**Background**

We sell toys online under our own brand and want a palm-sized radio-controlled quadcopter with propeller guards for beginners flying indoors. It arrives by parcel, ready to fly, and will hit walls and floors from the first minute. Most returns of such toys follow a crash or a broken small part, so it must survive ordinary crashes, and the owner must be able to renew worn parts. The handset, charging lead and firmware come from another project.

**Goals**

- Fly for 4.8 minutes (0.08 h) on a charge.
- Lift at least 1.3 times its own weight at full throttle, also towards the end of a flight.
- Meet a flat wall without the blades touching it.
- Still fly after a drop of 1.5 m onto a hard floor.
- Let the owner replace propellers and guards at home, with no more than a small cross-head screwdriver.

**Constraints**

- Volume: 200,000 a year.
- Factory cost: 5 US dollars at most, without handset and lead.
- Size ready to fly: within 105 x 105 x 30 mm, to suit the parcel insert.
- Mass: 18 g at most.
- Radio: 2.4 GHz, to suit the handset.
- Charging: the set's lead gives 5 V through a two-pin plug with 1.25 mm pitch (PicoBlade pattern). The motors must stay off while it is live.
- An off switch that can be reached from outside must part the motors from the battery.
- Toy safety to EN 71-1 and EN IEC 62115. The battery may be reached only with a tool.

## Design

**What the brief asks of 16 g**

I design for 15.6 g. A cautious sum of part estimates gives 17.5 g, so I check lift at both. A 1.5 m drop ends at 5.4 m/s with 0.0156 x 9.81 x 1.5 = 0.23 J. The other hard cases are a blocked rotor, and an owner pulling a propeller off.

**1. Fixed arms**

Folding arms would shrink the parcel, but they need four hinges and motor leads that flex. With 33 mm propellers the aircraft measures 91 mm over its guards, inside the 105 mm limit. Fixed arms are cheaper and have no hinge to break.

**2. Propellers that motor and cell can feed**

Four 6 x 12 mm brushed coreless motors drive the propellers directly. Gears would allow larger, slower propellers, but four gear pairs work against the 5 dollar limit.

- Chosen: 33 mm propellers on motors 42 mm apart, with 9 mm between tips. At 42,700 rpm each needs 0.25 mN m, which the motor gives there at 0.5 A; it stalls at 0.88 mN m. Estimated lift is 7.9 g each. On a fresh charge each motor draws about 0.6 A, all that it allows, so the firmware must cap the throttle there.
- Too small: 30 mm propellers. They lift 6.5 g each at 47,000 rpm, but at 3.4 V, towards the end of a flight, four would lift only 1.13 times 17.5 g.
- Rejected: 37 mm propellers at 48.5 mm, about the most that 105 mm holds. Torque grows with the fifth power of diameter, 1.77 times. The motor would settle near 37,000 rpm at 0.65 A, above its 0.6 A limit.

The two diagonal pairs turn opposite ways, so their torques balance. The motors' own bronze sleeves carry the 0.077 N of thrust.

**3. Motors sunk through the arms**

A motor standing on the arm's deck would put the hub's top at about 36 mm, over the limit. I sink each motor through the arm, so the hub ends at 26.6 mm and the guard at 26.9 mm.

The can's nose presses into a 5.95 mm bore in the upper shell. Its tail sits between four ribs on a 5.9 mm circle in the lower shell. The grips lie about 10 mm apart. A step in the ribs, 0.15 mm behind the tail, stops the motor when a propeller is pressed on.

**4. Two shells round an X-shaped board**

A bare circuit board could be the whole frame, lighter and cheaper, but it would leave parts and cell open to crashes and fingers. Two shells enclose them, and the board runs out along the arms to the motor leads.

- Upper shell: ABS, 0.9 mm wall. It takes all screws and the motor bores.
- Lower shell: PP, 0.7 mm wall. It is lighter and gives on landing.
- Board: FR4, 0.8 mm. It forks round each can with 0.2 mm to spare, so the shells hold the motors.

Four spigots on the upper shell pass through the board into the lower shell and locate all three. Four 1.2 x 5 mm screws clamp them. Two hooks at each pod keep the seam shut where propellers are pulled; four more screws would cost parts and time. If a hook alone bent by its 0.35 mm overlap, strain would be 1.5 x 0.9 x 0.35 / 3.5² = 3.9%. The thin pod wall takes part of that. ABS yields at about 2 to 3%, so the wall's share has to be worked out, and the barb made shallower if it is too small.

**5. The cell hangs under the board**

The motor pods already reach 10.2 mm below the seam, so a cell under the board adds only about 3 mm of height. A 3.7 V, 0.14 Ah pouch, 17 x 17 x 10 mm, hangs on a 1 mm foam pad with 1 mm below it to swell. Eight ribs fence it in at about 0.5 mm. The feet are 4.2 mm long and stand 0.9 mm lower than the battery box.

At 5.3 W mean power, 0.52 Wh lasts 0.098 h, or 5.9 minutes. At 17.5 g the power rises to 5.3 x (17.5 / 15.6)^1.5 = 6.3 W, and the charge lasts 4.9 minutes. A 7 mm pouch of 0.1 Ah would save 1.3 g with its shallower box, but would last only about 4.0 minutes in that case.

**6. A small switch for a large current**

Full throttle draws 2.0 A, but the slide switch is rated 0.3 A. It therefore works the gate of a main MOSFET, which parts the motors from the cell. The charger holds the same MOSFET off while the lead is live.

One stalled rotor and three running draw 1.6 + 3 x 0.5 = 3.1 A. The cell's protection opens at 3 A, too near to rely on, so the firmware must detect a blocked rotor through the board's current shunt.

**7. Guards that come off**

Guards moulded into the upper shell would save four screws, but one broken spoke would scrap the shell. I use four identical PP guards, each keyed to a motor collar and held by one screw.

The bow reaches 8.2 mm further than the blade tips towards a wall. Its 1.3 mm spokes run level about 5 mm under the blades, then rise outside them. A wall meets the bow close to one spoke, so a 1 N push can put 8.2 N mm on it; over 0.216 mm³ that is 38 MPa, about where PP yields. The guard bends early and passes harder blows on.

Bows that spanned only the outer corners would leave about 36 mm open between neighbouring guards, enough for a chair leg or a child's finger. So they run on until their ends stand 2 mm apart. Each bow has four spokes, the last ones 5.2 mm from its ends. Even if a free end were 0.9 mm thick throughout, 1 N would bend it by only 1 x 5.2³ / (3 x 1300 x 0.032) = 1.1 mm, and the blades are 5 mm away. The spokes give as well, so a push on the ends is to be tested.

**8. Making 200,000 a year**

- Upper shell: injection moulded in a polished tool; four slides form the hook catches.
- Lower shell: injection moulded in a two-plate tool; leaning shut-offs open the windows without slides.
- Guards: injection moulded, with a parting that climbs along the spokes' centre line. One shape serves all four corners.
- Propellers: injection moulded in PA6, in two mirrored cavities. The 0.6 mm blade is the thinnest our moulder makes.
- Board: two layers, etched, routed and populated in a panel.
- Pad: die cut from double-sided foam tape.
- Bought: motors, cell with protection board, switch, charging socket and eight identical screws.

**9. Leads and assembly order**

Eight motor leads turn under the cans and rise to pads on the arms. The two cell pads lie 17 mm apart, so an iron cannot bridge them. A 31 mm quarter-wave aerial bows round under the dome. All leads are soldered; plugs would add cost and mass.

1. Solder socket and switch to the board.
2. Lay the upper shell on its back and press in the motors, leads inward.
3. Put the board over the spigots and solder the motor leads.
4. Stick on pad and cell, solder the cell with the switch off, and try each motor's direction.
5. Press on the lower shell and drive four screws.
6. Fit guards and their screws, then propellers.

To change a guard, the owner pulls off the propeller, undoes one screw and lifts the guard away.

**10. Check against the brief**

- Size: met, 91.3 x 91.3 x 26.9 mm within 105 x 105 x 30 mm.
- Mass: not shown until all parts are weighed; the estimates are 15.6 to 17.5 g against 18 g. The cautious sum is 15.7 g with a 0.1 Ah cell and short bows, plus 1.1 g for the larger cell, 0.2 g for its box and the feet, and 0.5 g for the longer bows. The larger propellers add under 0.1 g. About 0.5 g is left for fuses, but at 18 g lift would end just under 1.3 times weight and flight at about 4.7 minutes, so their mass must be saved elsewhere.
- Flight of 4.8 minutes: to be tested. The estimates of 5.9 minutes at 15.6 g and 4.9 minutes at 17.5 g use the whole charge. The heavier case can spare only 3% of it, so there the aircraft must get lighter.
- Lift of 1.3 times weight: to be tested. Four rotors give 31.4 g, less about 12% lost on pods and arms. That is 1.77 times 15.6 g, or 1.58 times 17.5 g. At 3.4 V the heavier case falls to about 1.38, and with a fuse of 0.2 ohm at each motor to about 1.32.
- Flat wall: met in gentle contact, 8.2 mm to spare. A hard hit, in which the guard bends and may stay bent, is to be tested. First the speed that the 1.3 mm spokes stand has to be worked out, and they must be thickened if it is too low.
- Drop of 1.5 m: to be tested, once the spokes are settled for it too.
- Home replacement: laid out for bare hands and one screwdriver; the force to pull a propeller off is to be tested.
- Radio: a 2.4 GHz transceiver is provided on the board; its link with the handset is to be tested.
- Charging lead: met by a matching two-pin socket of 1.25 mm pitch.
- Motors off while charging, and off switch: provided in the circuit; to be tested.
- Battery behind a tool: met, four screws. The rest of the toy standards: missed as long as only firmware guards against a stalled motor; all else in them is to be tested.
- Volume: served by moulding and panel-made boards; the cavities needed for 800,000 guards and as many propellers a year are to be worked out.
- Cost: not costed; a priced parts list has to show 5 dollars or less before release. Direct drive, fixed arms, soldered leads and shared guards serve it.

Weak spots, of which I accept only the blade's thickness:

- The charging socket is rated for only 30 matings, and the set's plug fixes its type. This may bring returns after 30 charges, so the client must be asked for a longer-lived plug; that is still open.
- A 0.6 mm blade is thicker than I would like for lift and mass.
- From above and below a finger still reaches the blades, and whether they injure it has to be tested. If they do, the guards need bars above and below.
- Blocked-rotor protection rests on firmware. If that fails, a stalled motor can burn someone or start a fire, so each motor needs a self-resetting fuse that carries full throttle, up to 0.6 A, and trips at a stall. It must trip at half throttle too, where a stalled motor draws only about 0.8 A. Such fuses are commonly sure to trip only at about twice the current that they carry, so the type has to be worked out and tried, with no more than 0.2 ohm to spare the lift. The model that follows doesn't have these fuses, and they hold up its release.

design.py (build123d, millimetres) builds the pieces and their assembly, and ends with product, the parts list, where each made piece names the folder of its shop programs. Its other words: bodies: what moves as one, the first standing still; joins: how the copies of a body hold; joints: a tree, each at 0 in the pose drawn; holds_by: the pair that keeps a setting, or hand, or load; stops: copies that meet at the end of a range; cables: drawn only; order: each copy with the way it comes from, and how far; show: about six seconds of the product at work; yearly: how many are made in a year; spec: the ratings, loads, sizes and flows of such a product; drives: what moves each axis; balances: it walks, flies, swims or balances.

FILE: design.py
"""Nano quadcopter with four propeller guards. Two moulded shells, screwed together at the arms and hooked at the pods, hold the motors and the X-shaped board. The nose points to -y.

The handset, the USB lead and the firmware are not part of this design.
"""

import functools
import math

from build123d import *


# Layout. Along an arm, "out" is measured from the middle of the body; within a pod, +x points outward from the motor.
PITCH = 42  # motor to motor
ARM = PITCH / math.sqrt(2)
ARMS = {"rear left": 45, "rear right": 135, "front right": 225, "front left": 315}
SPIN = {"rear left": 1, "rear right": -1, "front right": 1, "front left": -1}  # 1: anticlockwise from above
BLADES_AT = {"rear left": 64, "rear right": 13, "front right": 53, "front left": 130}
DRAFT = 1
SHUT_OFF = 3  # draft where cavity and core meet
PAST = 0.8  # lofts run on past the rim and are cut there

# Frame board
BOARD_Z = 13.6  # its underside
BOARD_T = 0.8
BOARD_INSET, BOARD_HORN = 1, 0.6  # it lies inside the bottom shell's wall
MOTOR_HOLE = 6.4  # the shells hold the motors; each arm of the board ends in a fork round one
TOP_Z = BOARD_Z + BOARD_T  # the seam between the shells

# Screws: all eight are 1.2 x 5, pan head, for plastics
SCREW_D, SCREW_L, HEAD_D, HEAD_H = 1.2, 5, 2.3, 1
PILOT_D, PILOT_DEPTH, PILOT_LEAD, CLEAR_D, BOSS_D = 0.95, 3, 0.2, 1.5, 2.75
SCREW_OUT = 19
RECESS_D = 2.6
RECESS_FLOOR = 2.5  # leaves the screw two diameters of full thread in its post
SPIGOT_L, SPIGOT_LEAD = 1.5, 0.3  # the ends of the top shell's posts locate the board and the bottom shell
SPIGOT_HOLE, SPIGOT_SEAT, SEAT_DEPTH = 2.9, 2.85, 1.6  # in the board and in the bottom shell
GUSSET_L, GUSSET_T = 4.2, 0.9  # the board's seat at each post

# The rim that both shells share.
# Body: waist, reach along the arms, radius of the arms' ends. Pod rows: height from the rim, radius, reach and radius of the point, reach and radius of the tail.
BODY_RIM = (13.3, 29.3, 3.85)
POD_RIM = (0, 5.4, 7.1, 1.65, 9.5, 3)
TOP_WALL = 0.9  # glossy ABS: it takes all screws and the motors' collars
WALL = 0.7  # the bottom shell is milky PP, which is lighter and gives on landing

# Top shell
DOME = (4.9, 25, 3.3, 135)  # height, lean of the sides, edge radius, crown radius
DECK_H = 2.8  # the flat on which a guard sits
DECK = [POD_RIM, (0.9, 5.35, 7.05, 1.65, 9, 2.8), (1.8, 5.25, 6.95, 1.6, 8, 2.6), (2.45, 5.1, 6.8, 1.5, 6.6, 2.6), (DECK_H, 4.8, 6.55, 1.3, 5.2, 2.6)]
DECK_BLEND = 1.5
COLLAR_D, COLLAR_H, COLLAR_EDGE = 8.2, 3.1, 1.5
COLLAR_BORE = 5.95  # grips the 6 mm can
NOSE_HOLE = 2.5
KEY_W, KEY_DEPTH = 1.4, 0.4
HOOD_W, HOOD_H, HOOD_END, HOOD_EDGE = 6.2, 4.3, 11.3, 0.4  # covers the charging socket
BARREL_D, BARREL_H, BARREL_END, BARREL_EDGE = 3.4, 4.6, 12.9, 1.4  # one on each side of the hood
HOOD_START = 5
SOCKET_BAY = 4.9  # so far the socket's room is open to the hollows of both barrels
PINHOLE_D, PINHOLE_OUT, PINHOLE_PITCH = 1, 22.9, 2.1  # a pair in each arm, behind the guard's ring
HOOK_W, HOOK_ROOT, HOOK_NECK, HOOK_TIP, HOOK_PLAY = 2.5, 0.95, 0.9, 0.6, 0.05  # two at each pod latch in the bottom shell's windows
BARB, BARB_LAND, BARB_L = 0.35, 0.25, 1.65  # hook and pod's wall both give as the barb passes
CATCH_PLAY = 0.2  # room between the barb and the window's edge when the rims meet

# Bottom shell: drawn standing on its rim, belly up
TRAY = (4.6, 5, 3, 600)  # as for the dome
POD_DEPTH = 10.2
POD = [POD_RIM, (1, 5.37, 7.08, 1.65, 9.47, 2.93), (2, 5.3, 7.05, 1.65, 9.4, 2.8), (3.2, 5, 7, 1.65, 9, 2.5), (4.4, 4.65, 6.95, 1.6, 8.2, 2.3), (5.8, 4.45, 6.85, 1.55, 7.1, 2.3),
       (7.2, 4.3, 6.7, 1.5, 6.1, 2.4), (8.4, 4.15, 6.4, 1.45, 5.2, 2.5), (9.3, 3.9, 5.9, 1.35, 4.5, 2.5), (9.9, 3.45, 5.2, 1.1, 3.8, 2.3), (POD_DEPTH, 2.75, 4.3, 0.7, 3, 1.9)]
POD_BLEND = 2.5
FOOT_D, FOOT_LEAN, FOOT_EDGE = 3, 5, 0.7
BULGE_X, BULGE_Y, BULGE_CORNER, BULGE_EDGE, BULGE_DEPTH = 22.8, 21.2, 2, 1.2, 13.5
BULGE_ROOT = 1.8  # where the box starts, inside the tray
BULGE_BLEND = 0.6
VENT_W, VENT_PITCH, VENT_DEPTH, VENT_SPAN = 2.5, 5.8, 5.8, 22.3
LAMP_HOLE_D, LAMP_HOLE_AT = 2.9, -4.9
WINDOW_W, WINDOW_TOP, WINDOW_SILL, WINDOW_R, WINDOW_AT = 2.8, 3.3, 5.5, 4.35, 68
RIB_T, RIB_SEAT_R, RIB_GUIDE, RIBS_AT = 0.7, 2.3, 1.5, (30, -30, 120, -120)  # cradle of the motor's tail
CRADLE_D, END_PLAY, LEAD_IN = 5.9, 0.15, 0.3  # the ribs crush on the 6 mm can
CELL_PLAY, CELL_RIB_H = 0.5, 3.6  # round-nosed ribs fence the cell in and don't press on it
NOTCH_W, NOTCH_DEPTH = 6.5, 3  # the switch's lever stands out through it

# Guard
RING_H, RING_EDGE, RING_PLAY = 1.4, 0.4, 0.05
GUARD_SCREW_AT = POD_RIM[2] - POD_RIM[3]  # in the pod's point
RAIL_CENTRE, RAIL_R, RAIL_RISE, RAIL_HALF = 1.3, 23, 8.2, 106  # neighbouring bows end 2 mm apart
RAIL_D, RAIL_END_D, BEAD_D = 1.5, 0.9, 1.6
SPOKE_D, SPOKE_AT, SPOKE_KNEE, KNEE_R, CREST_R = 1.3, (40, 93), 17.6, 3, 1

# Propeller. Blade rows: radius, width seen from above, thickness.
PROP_D = 33
PROP_PITCH, ROOT_R = 13.2, 4.4  # takes 0.25 mN m and lifts 7.9 g at 42700 rpm; within ROOT_R the twist levels off
BLADE_T = 0.6
BLADE = [(1, 2.5, 0.9), (2.2, 3.15, 0.8), (3.3, 3.6, 0.72), (4.4, 4, 0.66), (5.5, 4.4, 0.62), (7.7, 4.9, BLADE_T), (9.9, 5.15, BLADE_T), (12.1, 5.15, BLADE_T), (13.9, 4.95, BLADE_T),
         (15.2, 4.3, BLADE_T), (16.1, 2.95, 0.55), (PROP_D / 2, 1.2, 0.45)]
EDGE_T = 0.25  # nose and tail of the section
ARCH = [(0.12, 0.65), (0.35, 1), (0.7, 0.75)]  # its back: share of the chord from the nose, share of the rise
HUB_D, HUB_BELOW, HUB_ABOVE, HUB_GAP, HUB_DOME, HUB_EDGE = 3.5, 3.3, 2.4, 0.6, 1.4, 0.2
HUB_BORE, HUB_GRIP = 0.95, 0.75  # three flats in the bore crush on the 0.8 mm shaft, and the air escapes between them

# Coreless motor 6 x 12
MOTOR_D, MOTOR_L, SHAFT_D, SHAFT_FREE, NOSE_D, NOSE_H = 6, 12, 0.8, 5, 2.2, 0.4
CAN_WALL, TUBE_D, TUBE_L, BUSH_D, BUSH_L = 0.3, 2, 8.2, 1.5, 1.2
MAGNET_D, MAGNET_L, WINDING_D, WINDING_T, COMMUTATOR_D, CAP_T = 4, 6.6, 5, 0.3, 1.6, 0.9
VOLTS, FREE_RPM, WINDING_OHMS, FREE_AMPS = 3.7, 60000, 2.3, 0.06
MOTOR_Z = TOP_Z + DECK_H + COLLAR_H - TOP_WALL
PROP_Z = TOP_Z + DECK_H + COLLAR_H + HUB_GAP + HUB_BELOW

# Cell, pad, switch and socket
CELL_SIDE, CELL_T, TAPE_L, TAPE_T = 17, 10, 3.5, 8
PAD_L, PAD_W, PAD_T, PAD_CORNER = 12, 15.5, 1, 1  # covers the whole flat of the pouch, and leaves it 1 mm to swell; the board has no part there
CELL_Z = BOARD_Z - PAD_T - CELL_T
SWITCH_L, SWITCH_W, SWITCH_H, SWITCH_TRAVEL, SWITCH_Y = 6.7, 2.6, 1.4, 1.5, 10.5  # pads of the C&K PCM12, without its pegs
LEVER_W, LEVER_L, LEVER_T = 1.3, 2.5, 0.8  # the long lever stands 1 mm proud of the shells
SOCKET_W, SOCKET_L, SOCKET_H, SOCKET_PITCH = 4.25, 4.2, 3.4, 1.25  # Molex PicoBlade 53261, two ways
WING_SPAN, WING_L, WING_H, WING_AT = 7.65, 2.8, 2.4, 1.8  # its solder wings, and their middle behind the mouth
SOCKET_PLAY = 0.2

# Leads and the pads that they are soldered to
MOTOR_LEAD, CELL_LEAD, AERIAL_D = 0.5, 0.8, 0.5
MOTOR_PADS = [(24.7, -1.6), (24.7, 1.6)]  # out along the arm and across it: plus, then the switched end
CELL_PADS = [(9.5, 6.3), (2.3, -9.45)]  # plus and minus, far apart so that no iron bridges them
AERIAL_PAD = (9.1, 4.2)
LEAD_HOLE, CELL_HOLE = 0.5, 0.7
LEAD_EXIT, LEAD_BEND = (-0.2, 1.15), 1.7  # where a motor's leads leave its cap, and their turn under it
LEAD_COLOURS = {1: ("white", "black"), -1: ("red", "blue")}  # by spin: plus, then the switched end
AERIAL_L, AERIAL_RISE = 31, 2  # a quarter wave at 2.4 GHz


def polar(radius, degrees, x=0):
    return x + radius * math.cos(math.radians(degrees)), radius * math.sin(math.radians(degrees))


def on_arms(out, z=0):
    """A place on each arm, with +x pointing outward."""
    return [Rot(0, 0, angle) * Pos(out, 0, z) for angle in ARMS.values()]


def round_the_pods(angles):
    return [place * Rot(0, 0, angle) for place in on_arms(ARM) for angle in angles]


def star(waist, reach, end_r):
    """Outline of the body: four hollow sides that run into four round arm ends."""
    centre, tip = polar(reach - end_r, 45)[0], polar(reach, 45)
    lead = waist - centre
    side_r = (centre**2 + lead**2 - end_r**2) / (2 * (end_r - lead))
    share = end_r / (end_r + side_r)
    x, y = centre * (1 - share), centre + (lead + side_r) * share
    with BuildSketch() as outline:
        with BuildLine():
            for turn in range(0, 360, 90):
                for arc in (((y, x), tip, (x, y)), ((x, y), (0, waist), (-x, y))):
                    ThreePointArc(*(Vector(point).rotate(Axis.Z, turn) for point in arc))
        make_face()
    return outline.sketch


def teardrop(radius, point, point_r, tail=None, tail_r=None):
    """Outline of a pod: a circle drawn out to a point at +x and, where it runs into the arm, to a tail at -x."""
    fore = math.degrees(math.acos((radius - point_r) / (point - point_r)))
    aft = 180 - math.degrees(math.acos((radius - tail_r) / (tail - tail_r))) if tail else 180
    with BuildSketch() as outline:
        with BuildLine():
            CenterArc((point - point_r, 0), point_r, -fore, 2 * fore)
            for side in (1, -1):
                Line(polar(point_r, side * fore, point - point_r), polar(radius, side * fore))
                CenterArc((0, 0), radius, side * fore, side * (aft - fore))
                if tail:
                    Line(polar(radius, side * aft), polar(tail_r, side * aft, tail_r - tail))
            if tail:
                CenterArc((tail_r - tail, 0), tail_r, aft, 360 - 2 * aft)
        make_face()
    return outline.sketch


def inside(rows, wall):
    """The rows one wall further in: each sinks by the wall and draws in by the mitre of its slope."""
    inner = []
    for k, (height, *sizes) in enumerate(rows):
        low, high = rows[max(k - 1, 0)], rows[min(k + 1, len(rows) - 1)]
        mitres = [wall * math.tan(math.atan2(high[0] - low[0], a - b) / 2) for a, b in zip(low[1:], high[1:])]
        mitres[2::2] = [mitres[0]] * len(mitres[2::2])  # corner radii follow the flank
        inner.append((height - wall, *(size - mitre for size, mitre in zip(sizes, mitres))))
    return inner


def pod(rows, wall):
    """A teardrop lofted through its rows; with a wall, the room inside it."""
    rows = inside(rows, wall) if wall else [(-PAST, *(size + PAST * math.tan(math.radians(DRAFT)) for size in POD_RIM[1:])), *rows]
    with BuildPart() as drop:
        loft([Pos(0, 0, height) * teardrop(*sizes) for height, *sizes in rows])
    return drop.part


def body(height, lean, edge, crown_r, wall):
    """The four-armed body: leaning sides, a shallow ball for its crown and a broad round edge; with a wall, the room inside it."""
    grown = PAST * math.tan(math.radians(lean)) - wall / math.cos(math.radians(lean))
    with BuildPart() as part:
        extrude(Pos(0, 0, -PAST) * star(*(size + grown for size in BODY_RIM)), amount=height + 2 * PAST, dir=(0, 0, 1), taper=lean)
        with Locations((0, 0, height - crown_r)):
            Sphere(crown_r - wall, rotation=(90, 0, 0), mode=Mode.INTERSECT)
        fillet(part.faces().filter_by(GeomType.SPHERE)[0].edges(), edge - wall)
    return part.part


def hull(body_sizes, pod_rows, wall=0, blend=0):
    """The body and its four pods as one solid that stands on its rim."""
    with BuildPart() as whole:
        add(body(*body_sizes, wall))
        with Locations(on_arms(ARM)):
            add(pod(pod_rows, wall))
        if blend:
            fillet(whole.edges(Select.NEW), blend)
        split(bisect_by=Plane.XY)
    return whole.part


def key_places(radius):
    return PolarLocations(radius, 4, 45)


def collar():
    """The domed cap over a motor, with four grooves for the guard's keys."""
    with BuildPart() as cap:
        with BuildSketch():
            Circle(COLLAR_D / 2)
        extrude(amount=COLLAR_H, taper=DRAFT)
        fillet(cap.edges().group_by(Axis.Z)[-1], COLLAR_EDGE)
        with BuildSketch():
            with key_places(COLLAR_D / 2):
                Rectangle(2 * KEY_DEPTH, KEY_W)
        extrude(amount=COLLAR_H, taper=-DRAFT, mode=Mode.SUBTRACT)
    return cap.part


def barrel(wall=0):
    """A round-nosed ridge beside the charging socket, or the room in it."""
    with BuildPart() as ridge:
        with BuildSketch():
            with Locations((0, (HOOD_START + BARREL_END) / 2)):
                SlotOverall(BARREL_END - HOOD_START - 2 * wall, BARREL_D - 2 * wall, rotation=90)
        extrude(amount=BARREL_H - wall, taper=2 * DRAFT)
        fillet(ridge.edges().group_by(Axis.Z)[-1], BARREL_EDGE - wall)
    return ridge.part


def hood():
    """The roof over the charging socket, between two barrels."""
    with BuildPart() as roof:
        with BuildSketch():
            with Locations((0, HOOD_START)):
                Rectangle(HOOD_W, HOOD_END - HOOD_START + 0.2, align=(Align.CENTER, Align.MIN))
        extrude(amount=HOOD_H, taper=SHUT_OFF)
        fillet(roof.edges().group_by(Axis.Z)[-1].sort_by(Axis.Y)[-1], HOOD_EDGE)
        with GridLocations(HOOD_W, 0, 2, 1):
            add(barrel())
    return roof.part


@functools.cache
def top_outside():
    """The top shell as the mould's cavity forms it."""
    with BuildPart() as outside:
        add(hull(DOME, DECK, blend=DECK_BLEND))
        with Locations(on_arms(ARM, DECK_H)):
            add(collar())
        add(hood())
    return outside.part


def motor_seat():
    """The room for a motor's nose in its collar, with a lead-in."""
    ceiling, mouth = MOTOR_Z - TOP_Z, DECK_H - TOP_WALL
    with BuildPart() as seat:
        with BuildSketch(Plane.XZ):
            Polygon((0, mouth), (COLLAR_BORE / 2 + LEAD_IN, mouth), (COLLAR_BORE / 2, mouth + LEAD_IN), (COLLAR_BORE / 2, ceiling - 0.3), (COLLAR_BORE / 2 - 0.3, ceiling),
                    (NOSE_HOLE / 2, ceiling), (NOSE_HOLE / 2, ceiling + 2 * TOP_WALL), (0, ceiling + 2 * TOP_WALL), align=None)
        revolve(axis=Axis.Z)
    return seat.part


def hook():
    """A snap hook that hangs below the rim with its barb toward +x. The barb's catch is square and its nose is a ramp of 25 degrees."""
    face, catch = WINDOW_R - HOOK_PLAY, WINDOW_TOP + CATCH_PLAY
    back = face - HOOK_NECK + (HOOK_ROOT - HOOK_NECK) * BARB_L / catch
    with BuildPart() as arm:
        with BuildSketch(Plane.XZ):
            Polygon((face - HOOK_ROOT, 0), (back, -catch - BARB_L), (back + HOOK_TIP, -catch - BARB_L), (WINDOW_R + BARB, -catch - BARB_LAND), (WINDOW_R + BARB, -catch),
                    (face, -catch), (face, 0), align=None)
        extrude(amount=HOOK_W, both=True)
        with BuildSketch():
            Rectangle(4 * WINDOW_R, HOOK_W)
        extrude(amount=-WINDOW_SILL, taper=DRAFT, mode=Mode.INTERSECT)
    return arm.part


def spigot():
    """The end of a screw post, which passes through the board into the bottom shell"""
    with BuildPart() as end:
        with BuildSketch():
            Circle(BOSS_D / 2)
        extrude(amount=-SPIGOT_L, taper=DRAFT / 2)
        chamfer(end.edges().group_by(Axis.Z)[0], SPIGOT_LEAD)
        Hole(PILOT_D / 2)
        chamfer(end.edges().group_by(Axis.Z)[0].sort_by(SortBy.RADIUS)[0], PILOT_LEAD)
    return end.part


@functools.cache
def top_fittings():
    """What hangs below the top shell's rim: four spigots and eight hooks."""
    with BuildPart() as fittings:
        with Locations(on_arms(SCREW_OUT)):
            add(spigot())
        with Locations(round_the_pods((WINDOW_AT, -WINDOW_AT))):
            add(hook())
    return fittings.part


@functools.cache
def top_room():
    """All that the mould's core keeps free in the top shell"""
    with BuildPart() as room:
        add(hull(DOME, DECK, TOP_WALL))
        with BuildSketch():  # screw posts with their gussets, the guards' bosses and the hooks' roots
            with Locations(on_arms(SCREW_OUT)):
                Circle(BOSS_D / 2)
                Rectangle(GUSSET_L, GUSSET_T)
            with Locations(on_arms(ARM + GUARD_SCREW_AT)):
                Circle(BOSS_D / 2)
            with Locations([place * Pos(WINDOW_R - HOOK_PLAY - HOOK_ROOT, 0) for place in round_the_pods((WINDOW_AT, -WINDOW_AT))]):
                Rectangle(HOOK_ROOT + TOP_WALL / 2, HOOK_W, align=(Align.MIN, Align.CENTER))
        extrude(amount=DOME[0], taper=-DRAFT, mode=Mode.SUBTRACT)
        with BuildSketch():
            with Locations(on_arms(SCREW_OUT), on_arms(ARM + GUARD_SCREW_AT)):
                Circle(PILOT_D / 2)
        extrude(amount=PILOT_DEPTH)
        with Locations(on_arms(ARM)):
            add(motor_seat())
        with BuildSketch():
            with Locations(on_arms(PINHOLE_OUT)):
                with GridLocations(0, PINHOLE_PITCH, 1, 2):
                    Circle(PINHOLE_D / 2)
        extrude(amount=DOME[0])
        with GridLocations(HOOD_W, 0, 2, 1):
            add(barrel(TOP_WALL))
        with BuildSketch():  # the socket's room, open to the rear for the plug and to each side into a barrel
            with Locations((0, HOOD_END - SOCKET_L - SOCKET_PLAY)):
                Rectangle(SOCKET_W + 3 * SOCKET_PLAY, 2 * SOCKET_L, align=(Align.CENTER, Align.MIN))
                Rectangle(HOOD_W, SOCKET_BAY, align=(Align.CENTER, Align.MIN))
        extrude(amount=SOCKET_H + SOCKET_PLAY, taper=DRAFT)
        with BuildSketch():  # and its solder wings'
            with Locations((0, HOOD_END - WING_AT)):
                RectangleRounded(WING_SPAN + 3 * SOCKET_PLAY, WING_L + 3 * SOCKET_PLAY, 0.3)
        extrude(amount=WING_H + SOCKET_PLAY, taper=DRAFT)
    return room.part


@functools.cache
def make_top_shell():
    with BuildPart() as shell:
        add(top_outside())
        add(top_room(), mode=Mode.SUBTRACT)
        add(top_fittings())
    return shell.part


def bulge(wall=0):
    """The battery box, or the room in it."""
    with BuildPart() as box:
        with BuildSketch(Plane.XY.offset(BULGE_ROOT)):
            RectangleRounded(BULGE_X - 2 * wall, BULGE_Y - 2 * wall, BULGE_CORNER - wall)
        extrude(amount=BULGE_DEPTH - BULGE_ROOT - wall, taper=SHUT_OFF)
        fillet(box.edges().group_by(Axis.Z)[-1], BULGE_EDGE - wall)
    return box.part


def window_side(outer):
    """One of the two blocks that meet on a leaning face to open a window in a pod's flank."""
    near, far, back = (WINDOW_TOP, POD_DEPTH, WINDOW_R + 2) if outer else (0, WINDOW_SILL, WINDOW_R - 2)
    leaning = [(WINDOW_R - (depth - WINDOW_TOP) * math.tan(math.radians(SHUT_OFF)), depth) for depth in (near, far)]
    with BuildPart() as block:
        with BuildSketch(Plane.XZ):
            Polygon(*leaning, (back, far), (back, near), align=None)
        extrude(amount=WINDOW_W / 2, both=True)
    return block.part


def foot():
    with BuildPart() as nub:
        with BuildSketch():
            Circle(FOOT_D / 2)
        extrude(amount=TOP_Z - POD_DEPTH, taper=FOOT_LEAN)
        fillet(nub.edges().group_by(Axis.Z)[-1], FOOT_EDGE)
    return nub.part


@functools.cache
def bottom_outside():
    """The bottom shell as the mould's cavity forms it."""
    with BuildPart() as outside:
        add(hull(TRAY, POD, blend=POD_BLEND))
        add(bulge())
        fillet(outside.edges(Select.NEW), BULGE_BLEND)
        with Locations(on_arms(ARM, POD_DEPTH)):
            add(foot())
        with BuildSketch(Plane.XY.offset(RECESS_FLOOR)):
            with Locations(on_arms(SCREW_OUT)):
                Circle(RECESS_D / 2)
        extrude(amount=POD_DEPTH / 2, taper=-DRAFT, mode=Mode.SUBTRACT)
        with Locations(round_the_pods((WINDOW_AT, -WINDOW_AT))):
            add(window_side(outer=True), mode=Mode.SUBTRACT)
    return outside.part


def cradle_rib():
    """A stepped crush rib that grips a motor's tail, and stops it when a propeller is pressed on."""
    seat, guide, back = TOP_Z - MOTOR_Z + MOTOR_L + END_PLAY, CRADLE_D / 2, POD_RIM[1]
    with BuildPart() as rib:
        with BuildSketch(Plane.XZ):
            Polygon((RIB_SEAT_R - 0.1, POD_DEPTH), (RIB_SEAT_R, seat), (guide, seat), (guide, seat - RIB_GUIDE + 0.5), (guide + LEAD_IN, seat - RIB_GUIDE),
                    (back, seat - RIB_GUIDE), (back, POD_DEPTH), align=None)
        extrude(amount=RIB_T, both=True)
        with BuildSketch():
            Rectangle(4 * back, RIB_T - 0.1)
        extrude(amount=POD_DEPTH, taper=-DRAFT, mode=Mode.INTERSECT)
    return rib.part


def cell_rib():
    """A round-nosed rib on the battery box's wall, with a ramp at its top; its nose is at x = 0."""
    top = BULGE_DEPTH - WALL - CELL_RIB_H
    with BuildPart() as rib:
        with BuildSketch(Plane.XY.offset(top)):
            with Locations((2, 0)):
                SlotOverall(4, RIB_T - 0.1)
        extrude(amount=CELL_RIB_H + WALL / 2, taper=-DRAFT / 2)
        with BuildSketch(Plane.XZ):
            Polygon((-CELL_PLAY, top), (CELL_PLAY, top), (-CELL_PLAY, top + 4 * CELL_PLAY), align=None)
        extrude(amount=RIB_T, both=True, mode=Mode.SUBTRACT)
    return rib.part


@functools.cache
def bottom_room():
    """All that the mould's core keeps free in the bottom shell."""
    with BuildPart() as room:
        add(hull(TRAY, POD, WALL))
        add(bulge(WALL))
        with BuildSketch(Plane.XY.offset(BOARD_T)):  # screw bosses: the board lies on them and the spigots enter them
            with Locations(on_arms(SCREW_OUT)):
                Circle(SPIGOT_SEAT / 2 + WALL)
        extrude(amount=POD_DEPTH / 2, taper=-DRAFT, mode=Mode.SUBTRACT)
        with Locations(on_arms(SCREW_OUT, BOARD_T)):
            Cylinder(SPIGOT_SEAT / 2, SEAT_DEPTH - BOARD_T, align=(Align.CENTER, Align.CENTER, Align.MIN))
            Cylinder(CLEAR_D / 2, RECESS_FLOOR, align=(Align.CENTER, Align.CENTER, Align.MIN))
        with Locations([Rot(0, 0, side) * Pos(CELL_SIDE / 2 + CELL_PLAY, way * VENT_PITCH / 2) for side in range(0, 360, 90) for way in (1, -1)]):
            add(cell_rib(), mode=Mode.SUBTRACT)
        with Locations(round_the_pods(RIBS_AT)):
            add(cradle_rib(), mode=Mode.SUBTRACT)
        with BuildSketch():  # openings under the lamps
            with Locations(on_arms(ARM + LAMP_HOLE_AT)):
                Circle(LAMP_HOLE_D / 2)
        extrude(amount=POD_DEPTH, taper=DRAFT)
        with Locations(round_the_pods((WINDOW_AT, -WINDOW_AT))):
            add(window_side(outer=False))
        with BuildSketch():  # three vents before and three behind the cell
            with GridLocations(VENT_PITCH, 0, 3, 1):
                Rectangle(VENT_W, VENT_SPAN)
        extrude(amount=VENT_DEPTH, taper=DRAFT)
        with BuildSketch():
            with Locations((0, BODY_RIM[0])):
                Rectangle(NOTCH_W, 2 * (BODY_RIM[0] - SWITCH_Y))
        extrude(amount=NOTCH_DEPTH, taper=SHUT_OFF)
    return room.part


@functools.cache
def make_bottom_shell():
    with BuildPart() as shell:
        add(bottom_outside())
        add(bottom_room(), mode=Mode.SUBTRACT)
    return shell.part


def spoke_line(start):
    """Centre line of a spoke in its own upright plane, from the rail's centre: level, up, and level again into the rail."""
    low, high = RING_H / 2, RING_H / 2 + RAIL_RISE
    with BuildLine(Plane.XZ) as line:
        FilletPolyline((start, low), (SPOKE_KNEE, low), (RAIL_R - 0.6, high), (RAIL_R + 0.1, high), radius=[KNEE_R, CREST_R])
    return line.wire()


def spoke():
    path = spoke_line(COLLAR_D / 2 - RAIL_CENTRE + 0.7)
    with BuildPart() as rod:
        with BuildSketch(Plane(path @ 0, x_dir=(0, 0, 1), z_dir=(1, 0, 0))):
            Circle(SPOKE_D / 2)
        sweep(path=path)
    return rod.part


def rail():
    """The bow that fends off walls: it thins beyond the spokes and ends in two beads."""
    with BuildPart() as bow:
        for k in range(-20, 21):
            angle = RAIL_HALF * k / 20
            beyond = max(abs(angle) - SPOKE_AT[-1], 0) / (RAIL_HALF - SPOKE_AT[-1])
            with BuildSketch(Plane(polar(RAIL_R, angle), x_dir=(0, 0, 1), z_dir=polar(1, angle + 90))):
                Circle((RAIL_D - (RAIL_D - RAIL_END_D) * beyond) / 2)
        loft()
        with Locations([Pos(polar(RAIL_R, side * RAIL_HALF)) * Rot(0, 0, side * (RAIL_HALF + 90)) for side in (1, -1)]):
            Sphere(BEAD_D / 2)
    return bow.part


@functools.cache
def make_guard():
    with BuildPart() as guard:
        extrude(teardrop(*POD_RIM[1:4]), amount=RING_H)
        fillet(guard.edges().filter_by(Plane.XY), RING_EDGE)
        with Locations([Pos(RAIL_CENTRE, 0) * Rot(0, 0, side * at) for at in SPOKE_AT for side in (1, -1)]):
            add(spoke())
        with Locations((RAIL_CENTRE, 0, RING_H / 2 + RAIL_RISE)):
            add(rail())
        with BuildSketch():  # the keyed bore and the screw's hole
            Circle(COLLAR_D / 2 + RING_PLAY)
            with key_places(COLLAR_D / 2 + RING_PLAY):
                Rectangle(2 * KEY_DEPTH, KEY_W - 4 * RING_PLAY, mode=Mode.SUBTRACT)
            with Locations((GUARD_SCREW_AT, 0)):
                Circle(CLEAR_D / 2)
        extrude(amount=RING_H, mode=Mode.SUBTRACT)
    return guard.part


def blade_slope(radius):
    return PROP_PITCH / (2 * math.pi * math.hypot(radius, ROOT_R))


def aerofoil(radius, width, thickness):
    """A blade's section, nose up and toward +y: a flat face, an arched back, and a thin round nose and tail."""
    def point(y, rise):
        return y, y * blade_slope(radius) + rise

    edge, nose = EDGE_T / 2 * math.hypot(1, blade_slope(radius)), (width - EDGE_T) / 2
    back = [point(nose * (1 - 2 * share), edge + (thickness - 2 * edge) * rise) for share, rise in ((0, 0), *ARCH, (1, 0))]
    with BuildSketch(Plane.YZ.offset(radius)) as section:
        with BuildLine():
            Spline(*back)
            ThreePointArc(back[-1], point(-width / 2, 0), point(-nose, -edge))
            Line(point(-nose, -edge), point(nose, -edge))
            ThreePointArc(point(nose, -edge), point(width / 2, 0), back[0])
        make_face()
    return section.sketch


@functools.cache
def make_propeller_ccw():
    with BuildPart() as blade:
        loft([aerofoil(*row) for row in BLADE])
    with BuildPart() as propeller:
        with BuildSketch():
            Circle(HUB_D / 2)
        extrude(amount=HUB_ABOVE, taper=DRAFT)
        fillet(propeller.edges().group_by(Axis.Z)[-1], HUB_DOME)
        with BuildSketch():
            Circle(HUB_D / 2)
        extrude(amount=-HUB_BELOW, taper=DRAFT)
        fillet(propeller.edges().group_by(Axis.Z)[0], HUB_EDGE)
        with PolarLocations(0, 2):
            add(blade.part)
        with BuildSketch(Plane.XY.offset(-HUB_BELOW)):  # the shaft bottoms in the bore, which sets the height
            Circle(HUB_BORE / 2)
            RegularPolygon(HUB_GRIP / 2, 3, major_radius=False, mode=Mode.INTERSECT)
        extrude(amount=MOTOR_Z + SHAFT_FREE - PROP_Z + HUB_BELOW, mode=Mode.SUBTRACT)
        with Locations((0, 0, -HUB_BELOW)):
            Cone(HUB_GRIP / 2 + LEAD_IN, 0, HUB_GRIP / 2 + LEAD_IN, align=(Align.CENTER, Align.CENTER, Align.MIN), mode=Mode.SUBTRACT)
    return propeller.part


def make_propeller_cw():
    with BuildPart() as propeller:
        add(mirror(make_propeller_ccw(), Plane.XZ, mode=Mode.PRIVATE))
    return propeller.part


def board_outline():
    """The body's rim, set in behind the wall; each arm ends in a fork with round horns."""
    with BuildSketch() as outline:
        add(star(*(size - BOARD_INSET for size in BODY_RIM)))
        with Locations(on_arms(ARM)):
            Circle(MOTOR_HOLE / 2, mode=Mode.SUBTRACT)
        fillet(outline.vertices().group_by(lambda corner: round(math.hypot(corner.X, corner.Y), 2))[-1], BOARD_HORN)
    return outline.sketch


def make_frame_board():
    with BuildPart() as board:
        extrude(board_outline(), amount=BOARD_T, dir=(0, 0, 1))
        with Locations(on_arms(SCREW_OUT)):
            Hole(SPIGOT_HOLE / 2)
        with Locations(*[arm * Pos(pad) for arm in on_arms(0) for pad in MOTOR_PADS], AERIAL_PAD):
            Hole(LEAD_HOLE / 2)
        with Locations(CELL_PADS):
            Hole(CELL_HOLE / 2)
    return board.part


def make_battery_pad():
    with BuildPart() as pad:
        with BuildSketch():
            RectangleRounded(PAD_L, PAD_W, PAD_CORNER)
        extrude(amount=PAD_T)
    return pad.part


def tube(outer_d, inner_d, top, length):
    with BuildPart() as sleeve:
        with BuildSketch(Plane.XY.offset(top)):
            Circle(outer_d / 2)
            Circle(inner_d / 2, mode=Mode.SUBTRACT)
        extrude(amount=-length)
    return sleeve.part


def make_motor_can():
    """The drawn can with its central tube; the front face lies on z = 0."""
    with BuildPart() as can:
        Cylinder(MOTOR_D / 2, MOTOR_L, align=(Align.CENTER, Align.CENTER, Align.MAX))
        fillet(can.edges().group_by(Axis.Z)[-1], 0.55)
        add(tube(MOTOR_D - 2 * CAN_WALL, TUBE_D, -CAN_WALL, MOTOR_L), mode=Mode.SUBTRACT)
        with Locations((0, 0, -TUBE_L)):
            Cylinder(TUBE_D, MOTOR_L, align=(Align.CENTER, Align.CENTER, Align.MAX), mode=Mode.SUBTRACT)
        add(tube(NOSE_D, BUSH_D, NOSE_H, NOSE_H))
        Hole(BUSH_D / 2)
    return can.part


def make_motor_magnet():
    return tube(MAGNET_D, TUBE_D, MAGNET_L - TUBE_L, MAGNET_L)


def make_motor_bush():
    return tube(BUSH_D, SHAFT_D + 0.04, 0, BUSH_L)


def make_motor_cap():
    """The rear cap, with two posts whose brushes lie on the commutator."""
    with BuildPart() as cap:
        with BuildSketch(Plane.XY.offset(-MOTOR_L)):
            Circle(MOTOR_D / 2 - CAN_WALL)
        extrude(amount=CAP_T)
        with BuildSketch(Plane.XY.offset(CAP_T - MOTOR_L)):
            with PolarLocations(COMMUTATOR_D / 2 + 0.1, 2):
                with Locations((0, 0.7)):
                    Rectangle(0.15, 2.2)
                with Locations((0.2, 1.7)):
                    Rectangle(0.8, 0.7)
        extrude(amount=1.1)
    return cap.part


def make_motor_winding():
    """The cup winding on its disc and commutator."""
    disc = -TUBE_L - 0.4
    with BuildPart() as winding:
        add(tube(WINDING_D, WINDING_D - 2 * WINDING_T, -0.8, TUBE_L))
        add(tube(WINDING_D, SHAFT_D, disc, 0.6))
        add(tube(COMMUTATOR_D, SHAFT_D, disc, 2.2))
    return winding.part


def make_motor_shaft():
    with BuildPart() as shaft:
        with BuildSketch(Plane.XY.offset(SHAFT_FREE)):
            Circle(SHAFT_D / 2)
        extrude(amount=CAP_T + 0.05 - MOTOR_L - SHAFT_FREE)
        chamfer(shaft.edges().filter_by(GeomType.CIRCLE), 0.1)
    return shaft.part


def make_cell():
    with BuildPart() as cell:
        with Locations((-TAPE_L / 2, 0, CELL_T / 2)):
            Box(CELL_SIDE - TAPE_L, CELL_SIDE, CELL_T)
        fillet(cell.edges(), 1)
    return cell.part


def make_cell_protection():
    """The protection board under yellow tape, at the cell's tab end."""
    with BuildPart() as board:
        with Locations((CELL_SIDE / 2 - TAPE_L / 2, 0, CELL_T / 2)):
            Box(TAPE_L, CELL_SIDE - 2, TAPE_T)
        fillet(board.faces().sort_by(Axis.X)[-1].edges(), 1)
    return board.part


def make_switch_body():
    """Surface-mount slide switch; it hangs under z = 0 with its lever toward +y."""
    with BuildPart() as case:
        Box(SWITCH_L, SWITCH_W, SWITCH_H, align=(Align.CENTER, Align.CENTER, Align.MAX))
        with Locations((0, 0, -SWITCH_H / 2)):
            Box(2 * LEVER_W + SWITCH_TRAVEL, SWITCH_W / 2 + 0.1, LEVER_T + 0.1, mode=Mode.SUBTRACT)
        with Locations((0, SWITCH_W / 2, -SWITCH_H / 2)):
            Box(LEVER_W + SWITCH_TRAVEL + 0.1, SWITCH_W, LEVER_T + 0.1, mode=Mode.SUBTRACT)
    return case.part


def make_switch_slider():
    with BuildPart() as slider:
        with Locations((0, 0, -SWITCH_H / 2)):
            Box(2 * LEVER_W, SWITCH_W / 2, LEVER_T)
            Box(LEVER_W, SWITCH_W / 2 + LEVER_L, LEVER_T, align=(Align.CENTER, Align.MIN, Align.CENTER))
        chamfer(slider.faces().sort_by(Axis.Y)[-1].edges(), 0.15)
    return slider.part


def make_charging_socket():
    """It stands on z = 0 with its mouth at y = 0, open toward +y."""
    with BuildPart() as socket:
        with Locations((0, -SOCKET_L / 2)):
            Box(SOCKET_W, SOCKET_L, SOCKET_H, align=(Align.CENTER, Align.CENTER, Align.MIN))
        with Locations((0, -WING_AT)):
            Box(WING_SPAN, WING_L, WING_H, align=(Align.CENTER, Align.CENTER, Align.MIN))
        with Locations((0, 0, SOCKET_H / 2)):
            Box(SOCKET_W - 1, 2 * (SOCKET_L - 1.2), SOCKET_H - 1, mode=Mode.SUBTRACT)
        with Locations([(side * SOCKET_PITCH / 2, -SOCKET_L / 2, SOCKET_H / 2 - 0.3) for side in (1, -1)]):
            Box(0.3, SOCKET_L - 1.6, 0.5)
    return socket.part


def make_screw():
    with BuildPart() as screw:
        with BuildSketch(Plane.XZ):
            with BuildLine():
                Polyline((HEAD_D / 2, HEAD_H / 2), (HEAD_D / 2, 0), (SCREW_D / 2, 0), (SCREW_D / 2, 0.8 * SCREW_D - SCREW_L), (0.1, -SCREW_L), (0, -SCREW_L), (0, HEAD_H), (HEAD_D / 3, HEAD_H))
                TangentArc((HEAD_D / 3, HEAD_H), (HEAD_D / 2, HEAD_H / 2), tangent=(1, -0.3))
            make_face()
        revolve(axis=Axis.Z)
        with BuildSketch(Plane.XY.offset(HEAD_H)):  # cross recess
            Rectangle(1.4, 0.35)
            Rectangle(0.35, 1.4)
        extrude(amount=-0.6, mode=Mode.SUBTRACT)
    return screw.part


MOTORS = dict(zip(ARMS, on_arms(ARM, MOTOR_Z)))
HAND = {arm: "CCW" if spin > 0 else "CW" for arm, spin in SPIN.items()}
PROPELLERS = {arm: Pos(*polar(ARM, ARMS[arm]), PROP_Z) * Rot(0, 0, BLADES_AT[arm]) for arm in ARMS}

if __name__ == "__main__":
    guard, screw, ccw, cw = make_guard(), make_screw(), make_propeller_ccw(), make_propeller_cw()
    can, magnet, bush, cap, winding, shaft = make_motor_can(), make_motor_magnet(), make_motor_bush(), make_motor_cap(), make_motor_winding(), make_motor_shaft()
    ccw_motors, cw_motors = ([MOTORS[arm] for arm in ARMS if HAND[arm] == hand] for hand in ("CCW", "CW"))
    bushes = [Pos(0, 0, NOSE_H), Pos(0, 0, BUSH_L - TUBE_L)]
    assembly = Compound(children=[
        Location((0, 0, TOP_Z), (0, 180, 0)) * make_bottom_shell(),  # Bottom shell-1
        Location((0, 0, BOARD_Z)) * make_frame_board(),  # Frame board-1
        Location((0, 0, TOP_Z)) * make_top_shell(),  # Top shell-1
        Location((-TAPE_L / 2, 0, CELL_Z + CELL_T)) * make_battery_pad(),  # Battery pad-1
        Location((0, 0, CELL_Z)) * make_cell(),  # Battery cell-1
        Location((0, 0, CELL_Z)) * make_cell_protection(),  # Battery protection-1
        Location((0, SWITCH_Y, BOARD_Z)) * make_switch_body(),  # Power switch-1
        Location((-SWITCH_TRAVEL / 2, SWITCH_Y, BOARD_Z)) * make_switch_slider(),  # Switch slider-1
        Location((0, HOOD_END, TOP_Z)) * make_charging_socket(),  # Charging socket-1
        *[place * can for place in ccw_motors],  # Motor can CCW
        *[place * magnet for place in ccw_motors],  # Motor magnet CCW
        *[place * seat * bush for seat in bushes for place in ccw_motors],  # Motor bush CCW
        *[place * cap for place in ccw_motors],  # Motor cap CCW
        *[place * winding for place in ccw_motors],  # Motor winding CCW
        *[place * shaft for place in ccw_motors],  # Motor shaft CCW
        *[place * can for place in cw_motors],  # Motor can CW
        *[place * magnet for place in cw_motors],  # Motor magnet CW
        *[place * seat * bush for seat in bushes for place in cw_motors],  # Motor bush CW
        *[place * cap for place in cw_motors],  # Motor cap CW
        *[place * winding for place in cw_motors],  # Motor winding CW
        *[place * shaft for place in cw_motors],  # Motor shaft CW
        *[PROPELLERS[arm] * ccw for arm in ARMS if SPIN[arm] > 0],  # Propeller CCW
        *[PROPELLERS[arm] * cw for arm in ARMS if SPIN[arm] < 0],  # Propeller CW
        *[place * guard for place in on_arms(ARM, TOP_Z + DECK_H)],  # Guard
        *[place * Rot(180, 0, 0) * screw for place in on_arms(SCREW_OUT, TOP_Z - RECESS_FLOOR)],  # Shell screw
        *[place * screw for place in on_arms(ARM + GUARD_SCREW_AT, TOP_Z + DECK_H + RING_H)],  # Guard screw
    ])

MOTOR = {hand: f"brushed coreless DC motor 0612 {hand}, 6 x 12, shaft 0.8 x 5, {VOLTS} V, {FREE_RPM} rpm unloaded, {WINDING_OHMS} ohm, 0.6 A at most, {' and '.join(LEAD_COLOURS[spin])} leads"
         for hand, spin in (("CCW", 1), ("CW", -1))}
MOTOR_PARTS = {  # material, finish, grams
    "can": ("steel, nickel plated", "nickel", 0.6),
    "magnet": ("neodymium magnet", "blackened steel", 0.43),
    "bush": ("sintered bronze", "bronze", 0.01),
    "cap": ("nylon, with two precious-metal brushes", "white plastic", 0.035),
    "winding": ("copper", "copper", 0.15),
    "shaft": ("stainless steel", "steel", 0.065),
}
CELL = "lithium polymer pouch cell 17 x 17 x 10, 3.7 V, 0.14 Ah, 25 C, charge at 1 C, with leads and a protection board that opens at 3 A"
SWITCH = f"slide switch SPDT, surface mount, 6.7 x 2.6, 1.5 mm travel, lever {LEVER_L}, 6 V 0.3 A"
SCREW = f"TAPPING {SCREW_D}x{SCREW_L}"
TOP_RPM = 42700
NM_PER_AMP = (VOLTS - FREE_AMPS * WINDING_OHMS) / (FREE_RPM * math.pi / 30)
STALL_NM = NM_PER_AMP * (VOLTS / WINDING_OHMS - FREE_AMPS)  # 0.88 mN m at 1.6 A
RUNNING_NM = STALL_NM * (1 - TOP_RPM / FREE_RPM)  # 0.25 mN m at 0.5 A, where the propeller holds the motor at full throttle
UP, DOWN = (0, 0, 1), (0, 0, -1)
NUMBER = {arm: k // 2 + 1 for k, arm in enumerate(ARMS)}  # among those of its hand
PROPELLER = {arm: f"Propeller {HAND[arm]}-{NUMBER[arm]}" for arm in ARMS}


def copies(name, count=4):
    return [f"{name}-{k + 1}" for k in range(count)]


def motor(part, arm):
    return f"Motor {part} {HAND[arm]}-{NUMBER[arm]}"


def motor_parts(arm):
    return [motor(part, arm) for part in MOTOR_PARTS] + [f"Motor bush {HAND[arm]}-{NUMBER[arm] + 2}"]


def cable(d, colour, way, turn=0):
    """A lead on the frame through (point, direction) pairs, turned about the body's axis."""
    return {"d": d, "finish": f"{colour} plastic", "through": [["frame", *(list(Vector(v).rotate(Axis.Z, turn)) for v in step)] for step in way]}


def motor_lead(arm, pad, colour):
    """Out of the rear cap, round under the motor, and up beside the can to its pad."""
    x, y, z = ARM + LEAD_EXIT[0], math.copysign(LEAD_EXIT[1], pad[1]), MOTOR_Z - MOTOR_L
    way = [((x, y, z), DOWN), ((x - LEAD_BEND, y, z - LEAD_BEND), (-1, 0, 0)), ((x - 2 * LEAD_BEND, y, z), UP), ((*pad, BOARD_Z), UP)]
    return cable(MOTOR_LEAD, colour, way, ARMS[arm])


def cell_leads():
    """Out of the tape and up to their pads: plus along the cell's end, minus along its front."""
    end, level = CELL_SIDE / 2, CELL_Z + CELL_T - 2.5
    (plus_x, plus_y), (minus_x, minus_y) = CELL_PADS
    plus = [((end - 0.1, 0, level), (0.6, 1, 0)), ((plus_x, plus_y - 3, level), (0, 1, 0)), ((plus_x, plus_y, BOARD_Z), UP)]
    minus = [((end - 1, 1.1 - end, level), (-0.2, -1, 0)), ((minus_x + 3, minus_y + 0.2, level), (-1, 0, 0)), ((minus_x, minus_y, BOARD_Z), UP)]
    return [cable(CELL_LEAD, "red", plus), cable(CELL_LEAD, "black", minus)]


def aerial():
    """Up from its pad, and in a bow round the front of the dome."""
    (x, y), z = AERIAL_PAD, TOP_Z + AERIAL_RISE
    sweep = math.degrees((AERIAL_L - y - AERIAL_RISE / 2) / x)
    bow = [((*polar(x, -sweep * k / 4), z), (*polar(1, -sweep * k / 4 - 90), 0)) for k in range(5)]
    return cable(AERIAL_D, "white", [((x, y, TOP_Z), UP), ((x, y - AERIAL_RISE, z), (0, -1, 0)), *bow])


product = {
    "name": "Nano quadcopter toy drone with propeller guards",
    "yearly": 200000,
    "pieces": {
        "Top shell": {"folder": "top_shell", "material": "ABS", "finish": "#d40a10 plastic"},
        "Bottom shell": {"folder": "bottom_shell", "material": "PP", "finish": "white plastic"},
        "Guard": {"folder": "guard", "material": "PP", "finish": "black plastic"},
        "Propeller CCW": {"folder": "propeller_ccw", "material": "PA6", "finish": "white plastic"},
        "Propeller CW": {"folder": "propeller_cw", "material": "PA6", "finish": "white plastic"},
        "Frame board": {"folder": "frame_board", "material": "FR4", "finish": "#b3141a plastic"},
        "Battery pad": {"folder": "battery_pad", "material": "foam", "finish": "dark grey foam"},
        "Battery cell": {"bought": CELL, "material": "foil pouch, lithium polymer", "finish": "silver foil", "grams": 3.6},
        "Battery protection": {"bought": CELL, "material": "circuit board under polyimide tape", "finish": "#e0b010 plastic", "grams": 0.35},
        "Power switch": {"bought": SWITCH, "material": "steel and nylon", "finish": "nickel", "grams": 0.06},
        "Switch slider": {"bought": SWITCH, "material": "nylon", "finish": "white plastic", "grams": 0.01},
        "Charging socket": {"bought": "charging socket Molex PicoBlade 53261-0271, 2 pins at 1.25 mm, 1 A", "material": "nylon, tinned contacts", "finish": "#efe8d4 plastic", "grams": 0.1},
        **{f"Motor {part} {hand}": {"bought": name, "material": material, "finish": finish, "grams": grams}
           for hand, name in MOTOR.items() for part, (material, finish, grams) in MOTOR_PARTS.items()},
        "Shell screw": {"bought": SCREW, "finish": "nickel"},
        "Guard screw": {"bought": SCREW, "finish": "nickel"},
    },
    "bodies": {
        "frame": ["Frame board-1"],
        **{f"{arm} rotor": [motor("shaft", arm), motor("winding", arm), PROPELLER[arm]] for arm in ARMS},
        "slider": ["Switch slider-1"],
    },
    "joins": [
        *[[motor("shaft", arm), PROPELLER[arm], "press"] for arm in ARMS],
        *[[motor("can", arm), shell, "press"] for arm in ARMS for shell in ("Top shell-1", "Bottom shell-1")],
        ["Bottom shell-1", "Top shell-1", "snap"],
        ["Power switch-1", "Frame board-1", "solder"],
        ["Charging socket-1", "Frame board-1", "solder"],
        ["Battery pad-1", "Frame board-1", "glue"],
        ["Battery cell-1", "Battery pad-1", "glue"],
        ["Battery protection-1", "Battery cell-1", "glue"],
    ],
    "joints": [
        *[{"name": arm, "type": "hinge", "on": "frame", "moves": f"{arm} rotor", "at": list(MOTORS[arm].position), "axis": [0, 0, SPIN[arm]]} for arm in ARMS],
        {"name": "power", "type": "slide", "on": "frame", "moves": "slider", "at": [0, SWITCH_Y, BOARD_Z - SWITCH_H / 2], "axis": [1, 0, 0], "range": [0, SWITCH_TRAVEL],
         "holds_by": ["Switch slider-1", "Power switch-1"]},  # the bought switch's own detent
    ],
    "stops": [{"joint": "power", "at": at, "between": ["Switch slider-1", "Power switch-1"]} for at in (0, SWITCH_TRAVEL)],
    "drives": [{"joint": arm, "by": [motor("can", arm), motor("shaft", arm)], "rated": round(RUNNING_NM, 5), "peak": round(STALL_NM, 5), "speed": TOP_RPM * 6} for arm in ARMS],
    "balances": True,
    # Rails: VCELL, 3.7 V from the cell (3.5 A at most) through its protection board and two 28 AWG leads to J1; 1.4 A in hover, 2.0 A at full throttle, 2.4 A on a fresh charge.
    #   VBAT, 3.7 V from VCELL through the main MOSFET Q6 (15 A). It feeds motors, lamps and the regulator U4.
    #   +3V0, 3.0 V from U4; 40 mA of 300. It feeds the controller U1, the motion sensor U2 (I2C, on the board) and the radio U3 (SPI, wire aerial at J3).
    #   CHARGE, 5 V from a USB lead at the socket J2. The charger U5 gives the cell 0.14 A (1 C) and ends at 4.2 V; while the lead is live, Q6 stays shut.
    # Motors: each hangs by two 32 AWG leads on M1 to M4, between VBAT and its own MOSFET Q1 to Q4 (5.7 A), pulsed by U1; 0.5 A at full throttle, 1.6 A stalled.
    #   U1 reads the cell's current at the shunt R21, and stops the motors when a blocked rotor lifts it above what the throttle asks.
    # Stop: there is no button. The slide switch works the gate of Q6, so that off parts the motors and all else but the charger from the cell.
    "cables": [
        *[motor_lead(arm, pad, colour) for arm in ARMS for pad, colour in zip(MOTOR_PADS, LEAD_COLOURS[SPIN[arm]])],
        *cell_leads(),
        aerial(),
    ],
    "order": [  # the top shell lies on its back in a nest until the shell screws are in
        {"group": "board", "steps": [
            {"put": ["Frame board-1"]},
            {"put": ["Charging socket-1"], "from": [0, 0, 1], "travel": 10},
            {"put": ["Power switch-1", "Switch slider-1"], "from": [0, 0, -1], "travel": 10},
        ]},
        {"put": ["Top shell-1"]},
        *[{"put": motor_parts(arm), "from": [0, 0, -1], "travel": 20} for arm in ARMS],  # pressed home in the collars, leads toward the middle
        {"put": ["@board"], "from": [0, 0, -1], "travel": 15},  # over the spigots; then the motors' leads are soldered
        {"put": ["Battery pad-1"], "from": [0, 0, -1], "travel": 10},
        {"put": ["Battery cell-1", "Battery protection-1"], "from": [0, 0, -1], "travel": 15},  # soldered with the switch off; then each motor's direction is tried
        {"put": ["Bottom shell-1"], "from": [0, 0, -1], "travel": 15},
        {"put": copies("Shell screw"), "from": [0, 0, -1], "travel": 15},
        {"put": copies("Guard"), "from": [0, 0, 1], "travel": 15},
        {"put": copies("Guard screw"), "from": [0, 0, 1], "travel": 15},
        {"put": list(PROPELLER.values()), "from": [0, 0, 1], "travel": 10},
    ],
    "show": [
        {"move": {"power": SWITCH_TRAVEL}, "seconds": 0.6},
        {"light": True, "seconds": 0.6},
        {"move": {arm: 720 for arm in ARMS}, "seconds": 1.6},
        {"move": {arm: 4320 for arm in ARMS}, "seconds": 3.2, "steady": True},
    ],
    "spec": {"grams": 15.6, "volts": VOLTS, "watts": 5.3, "run_hours": 0.08, "size": [91, 91, 27], "use": "toy", "rpm": TOP_RPM, "drop_mm": 1500},
}
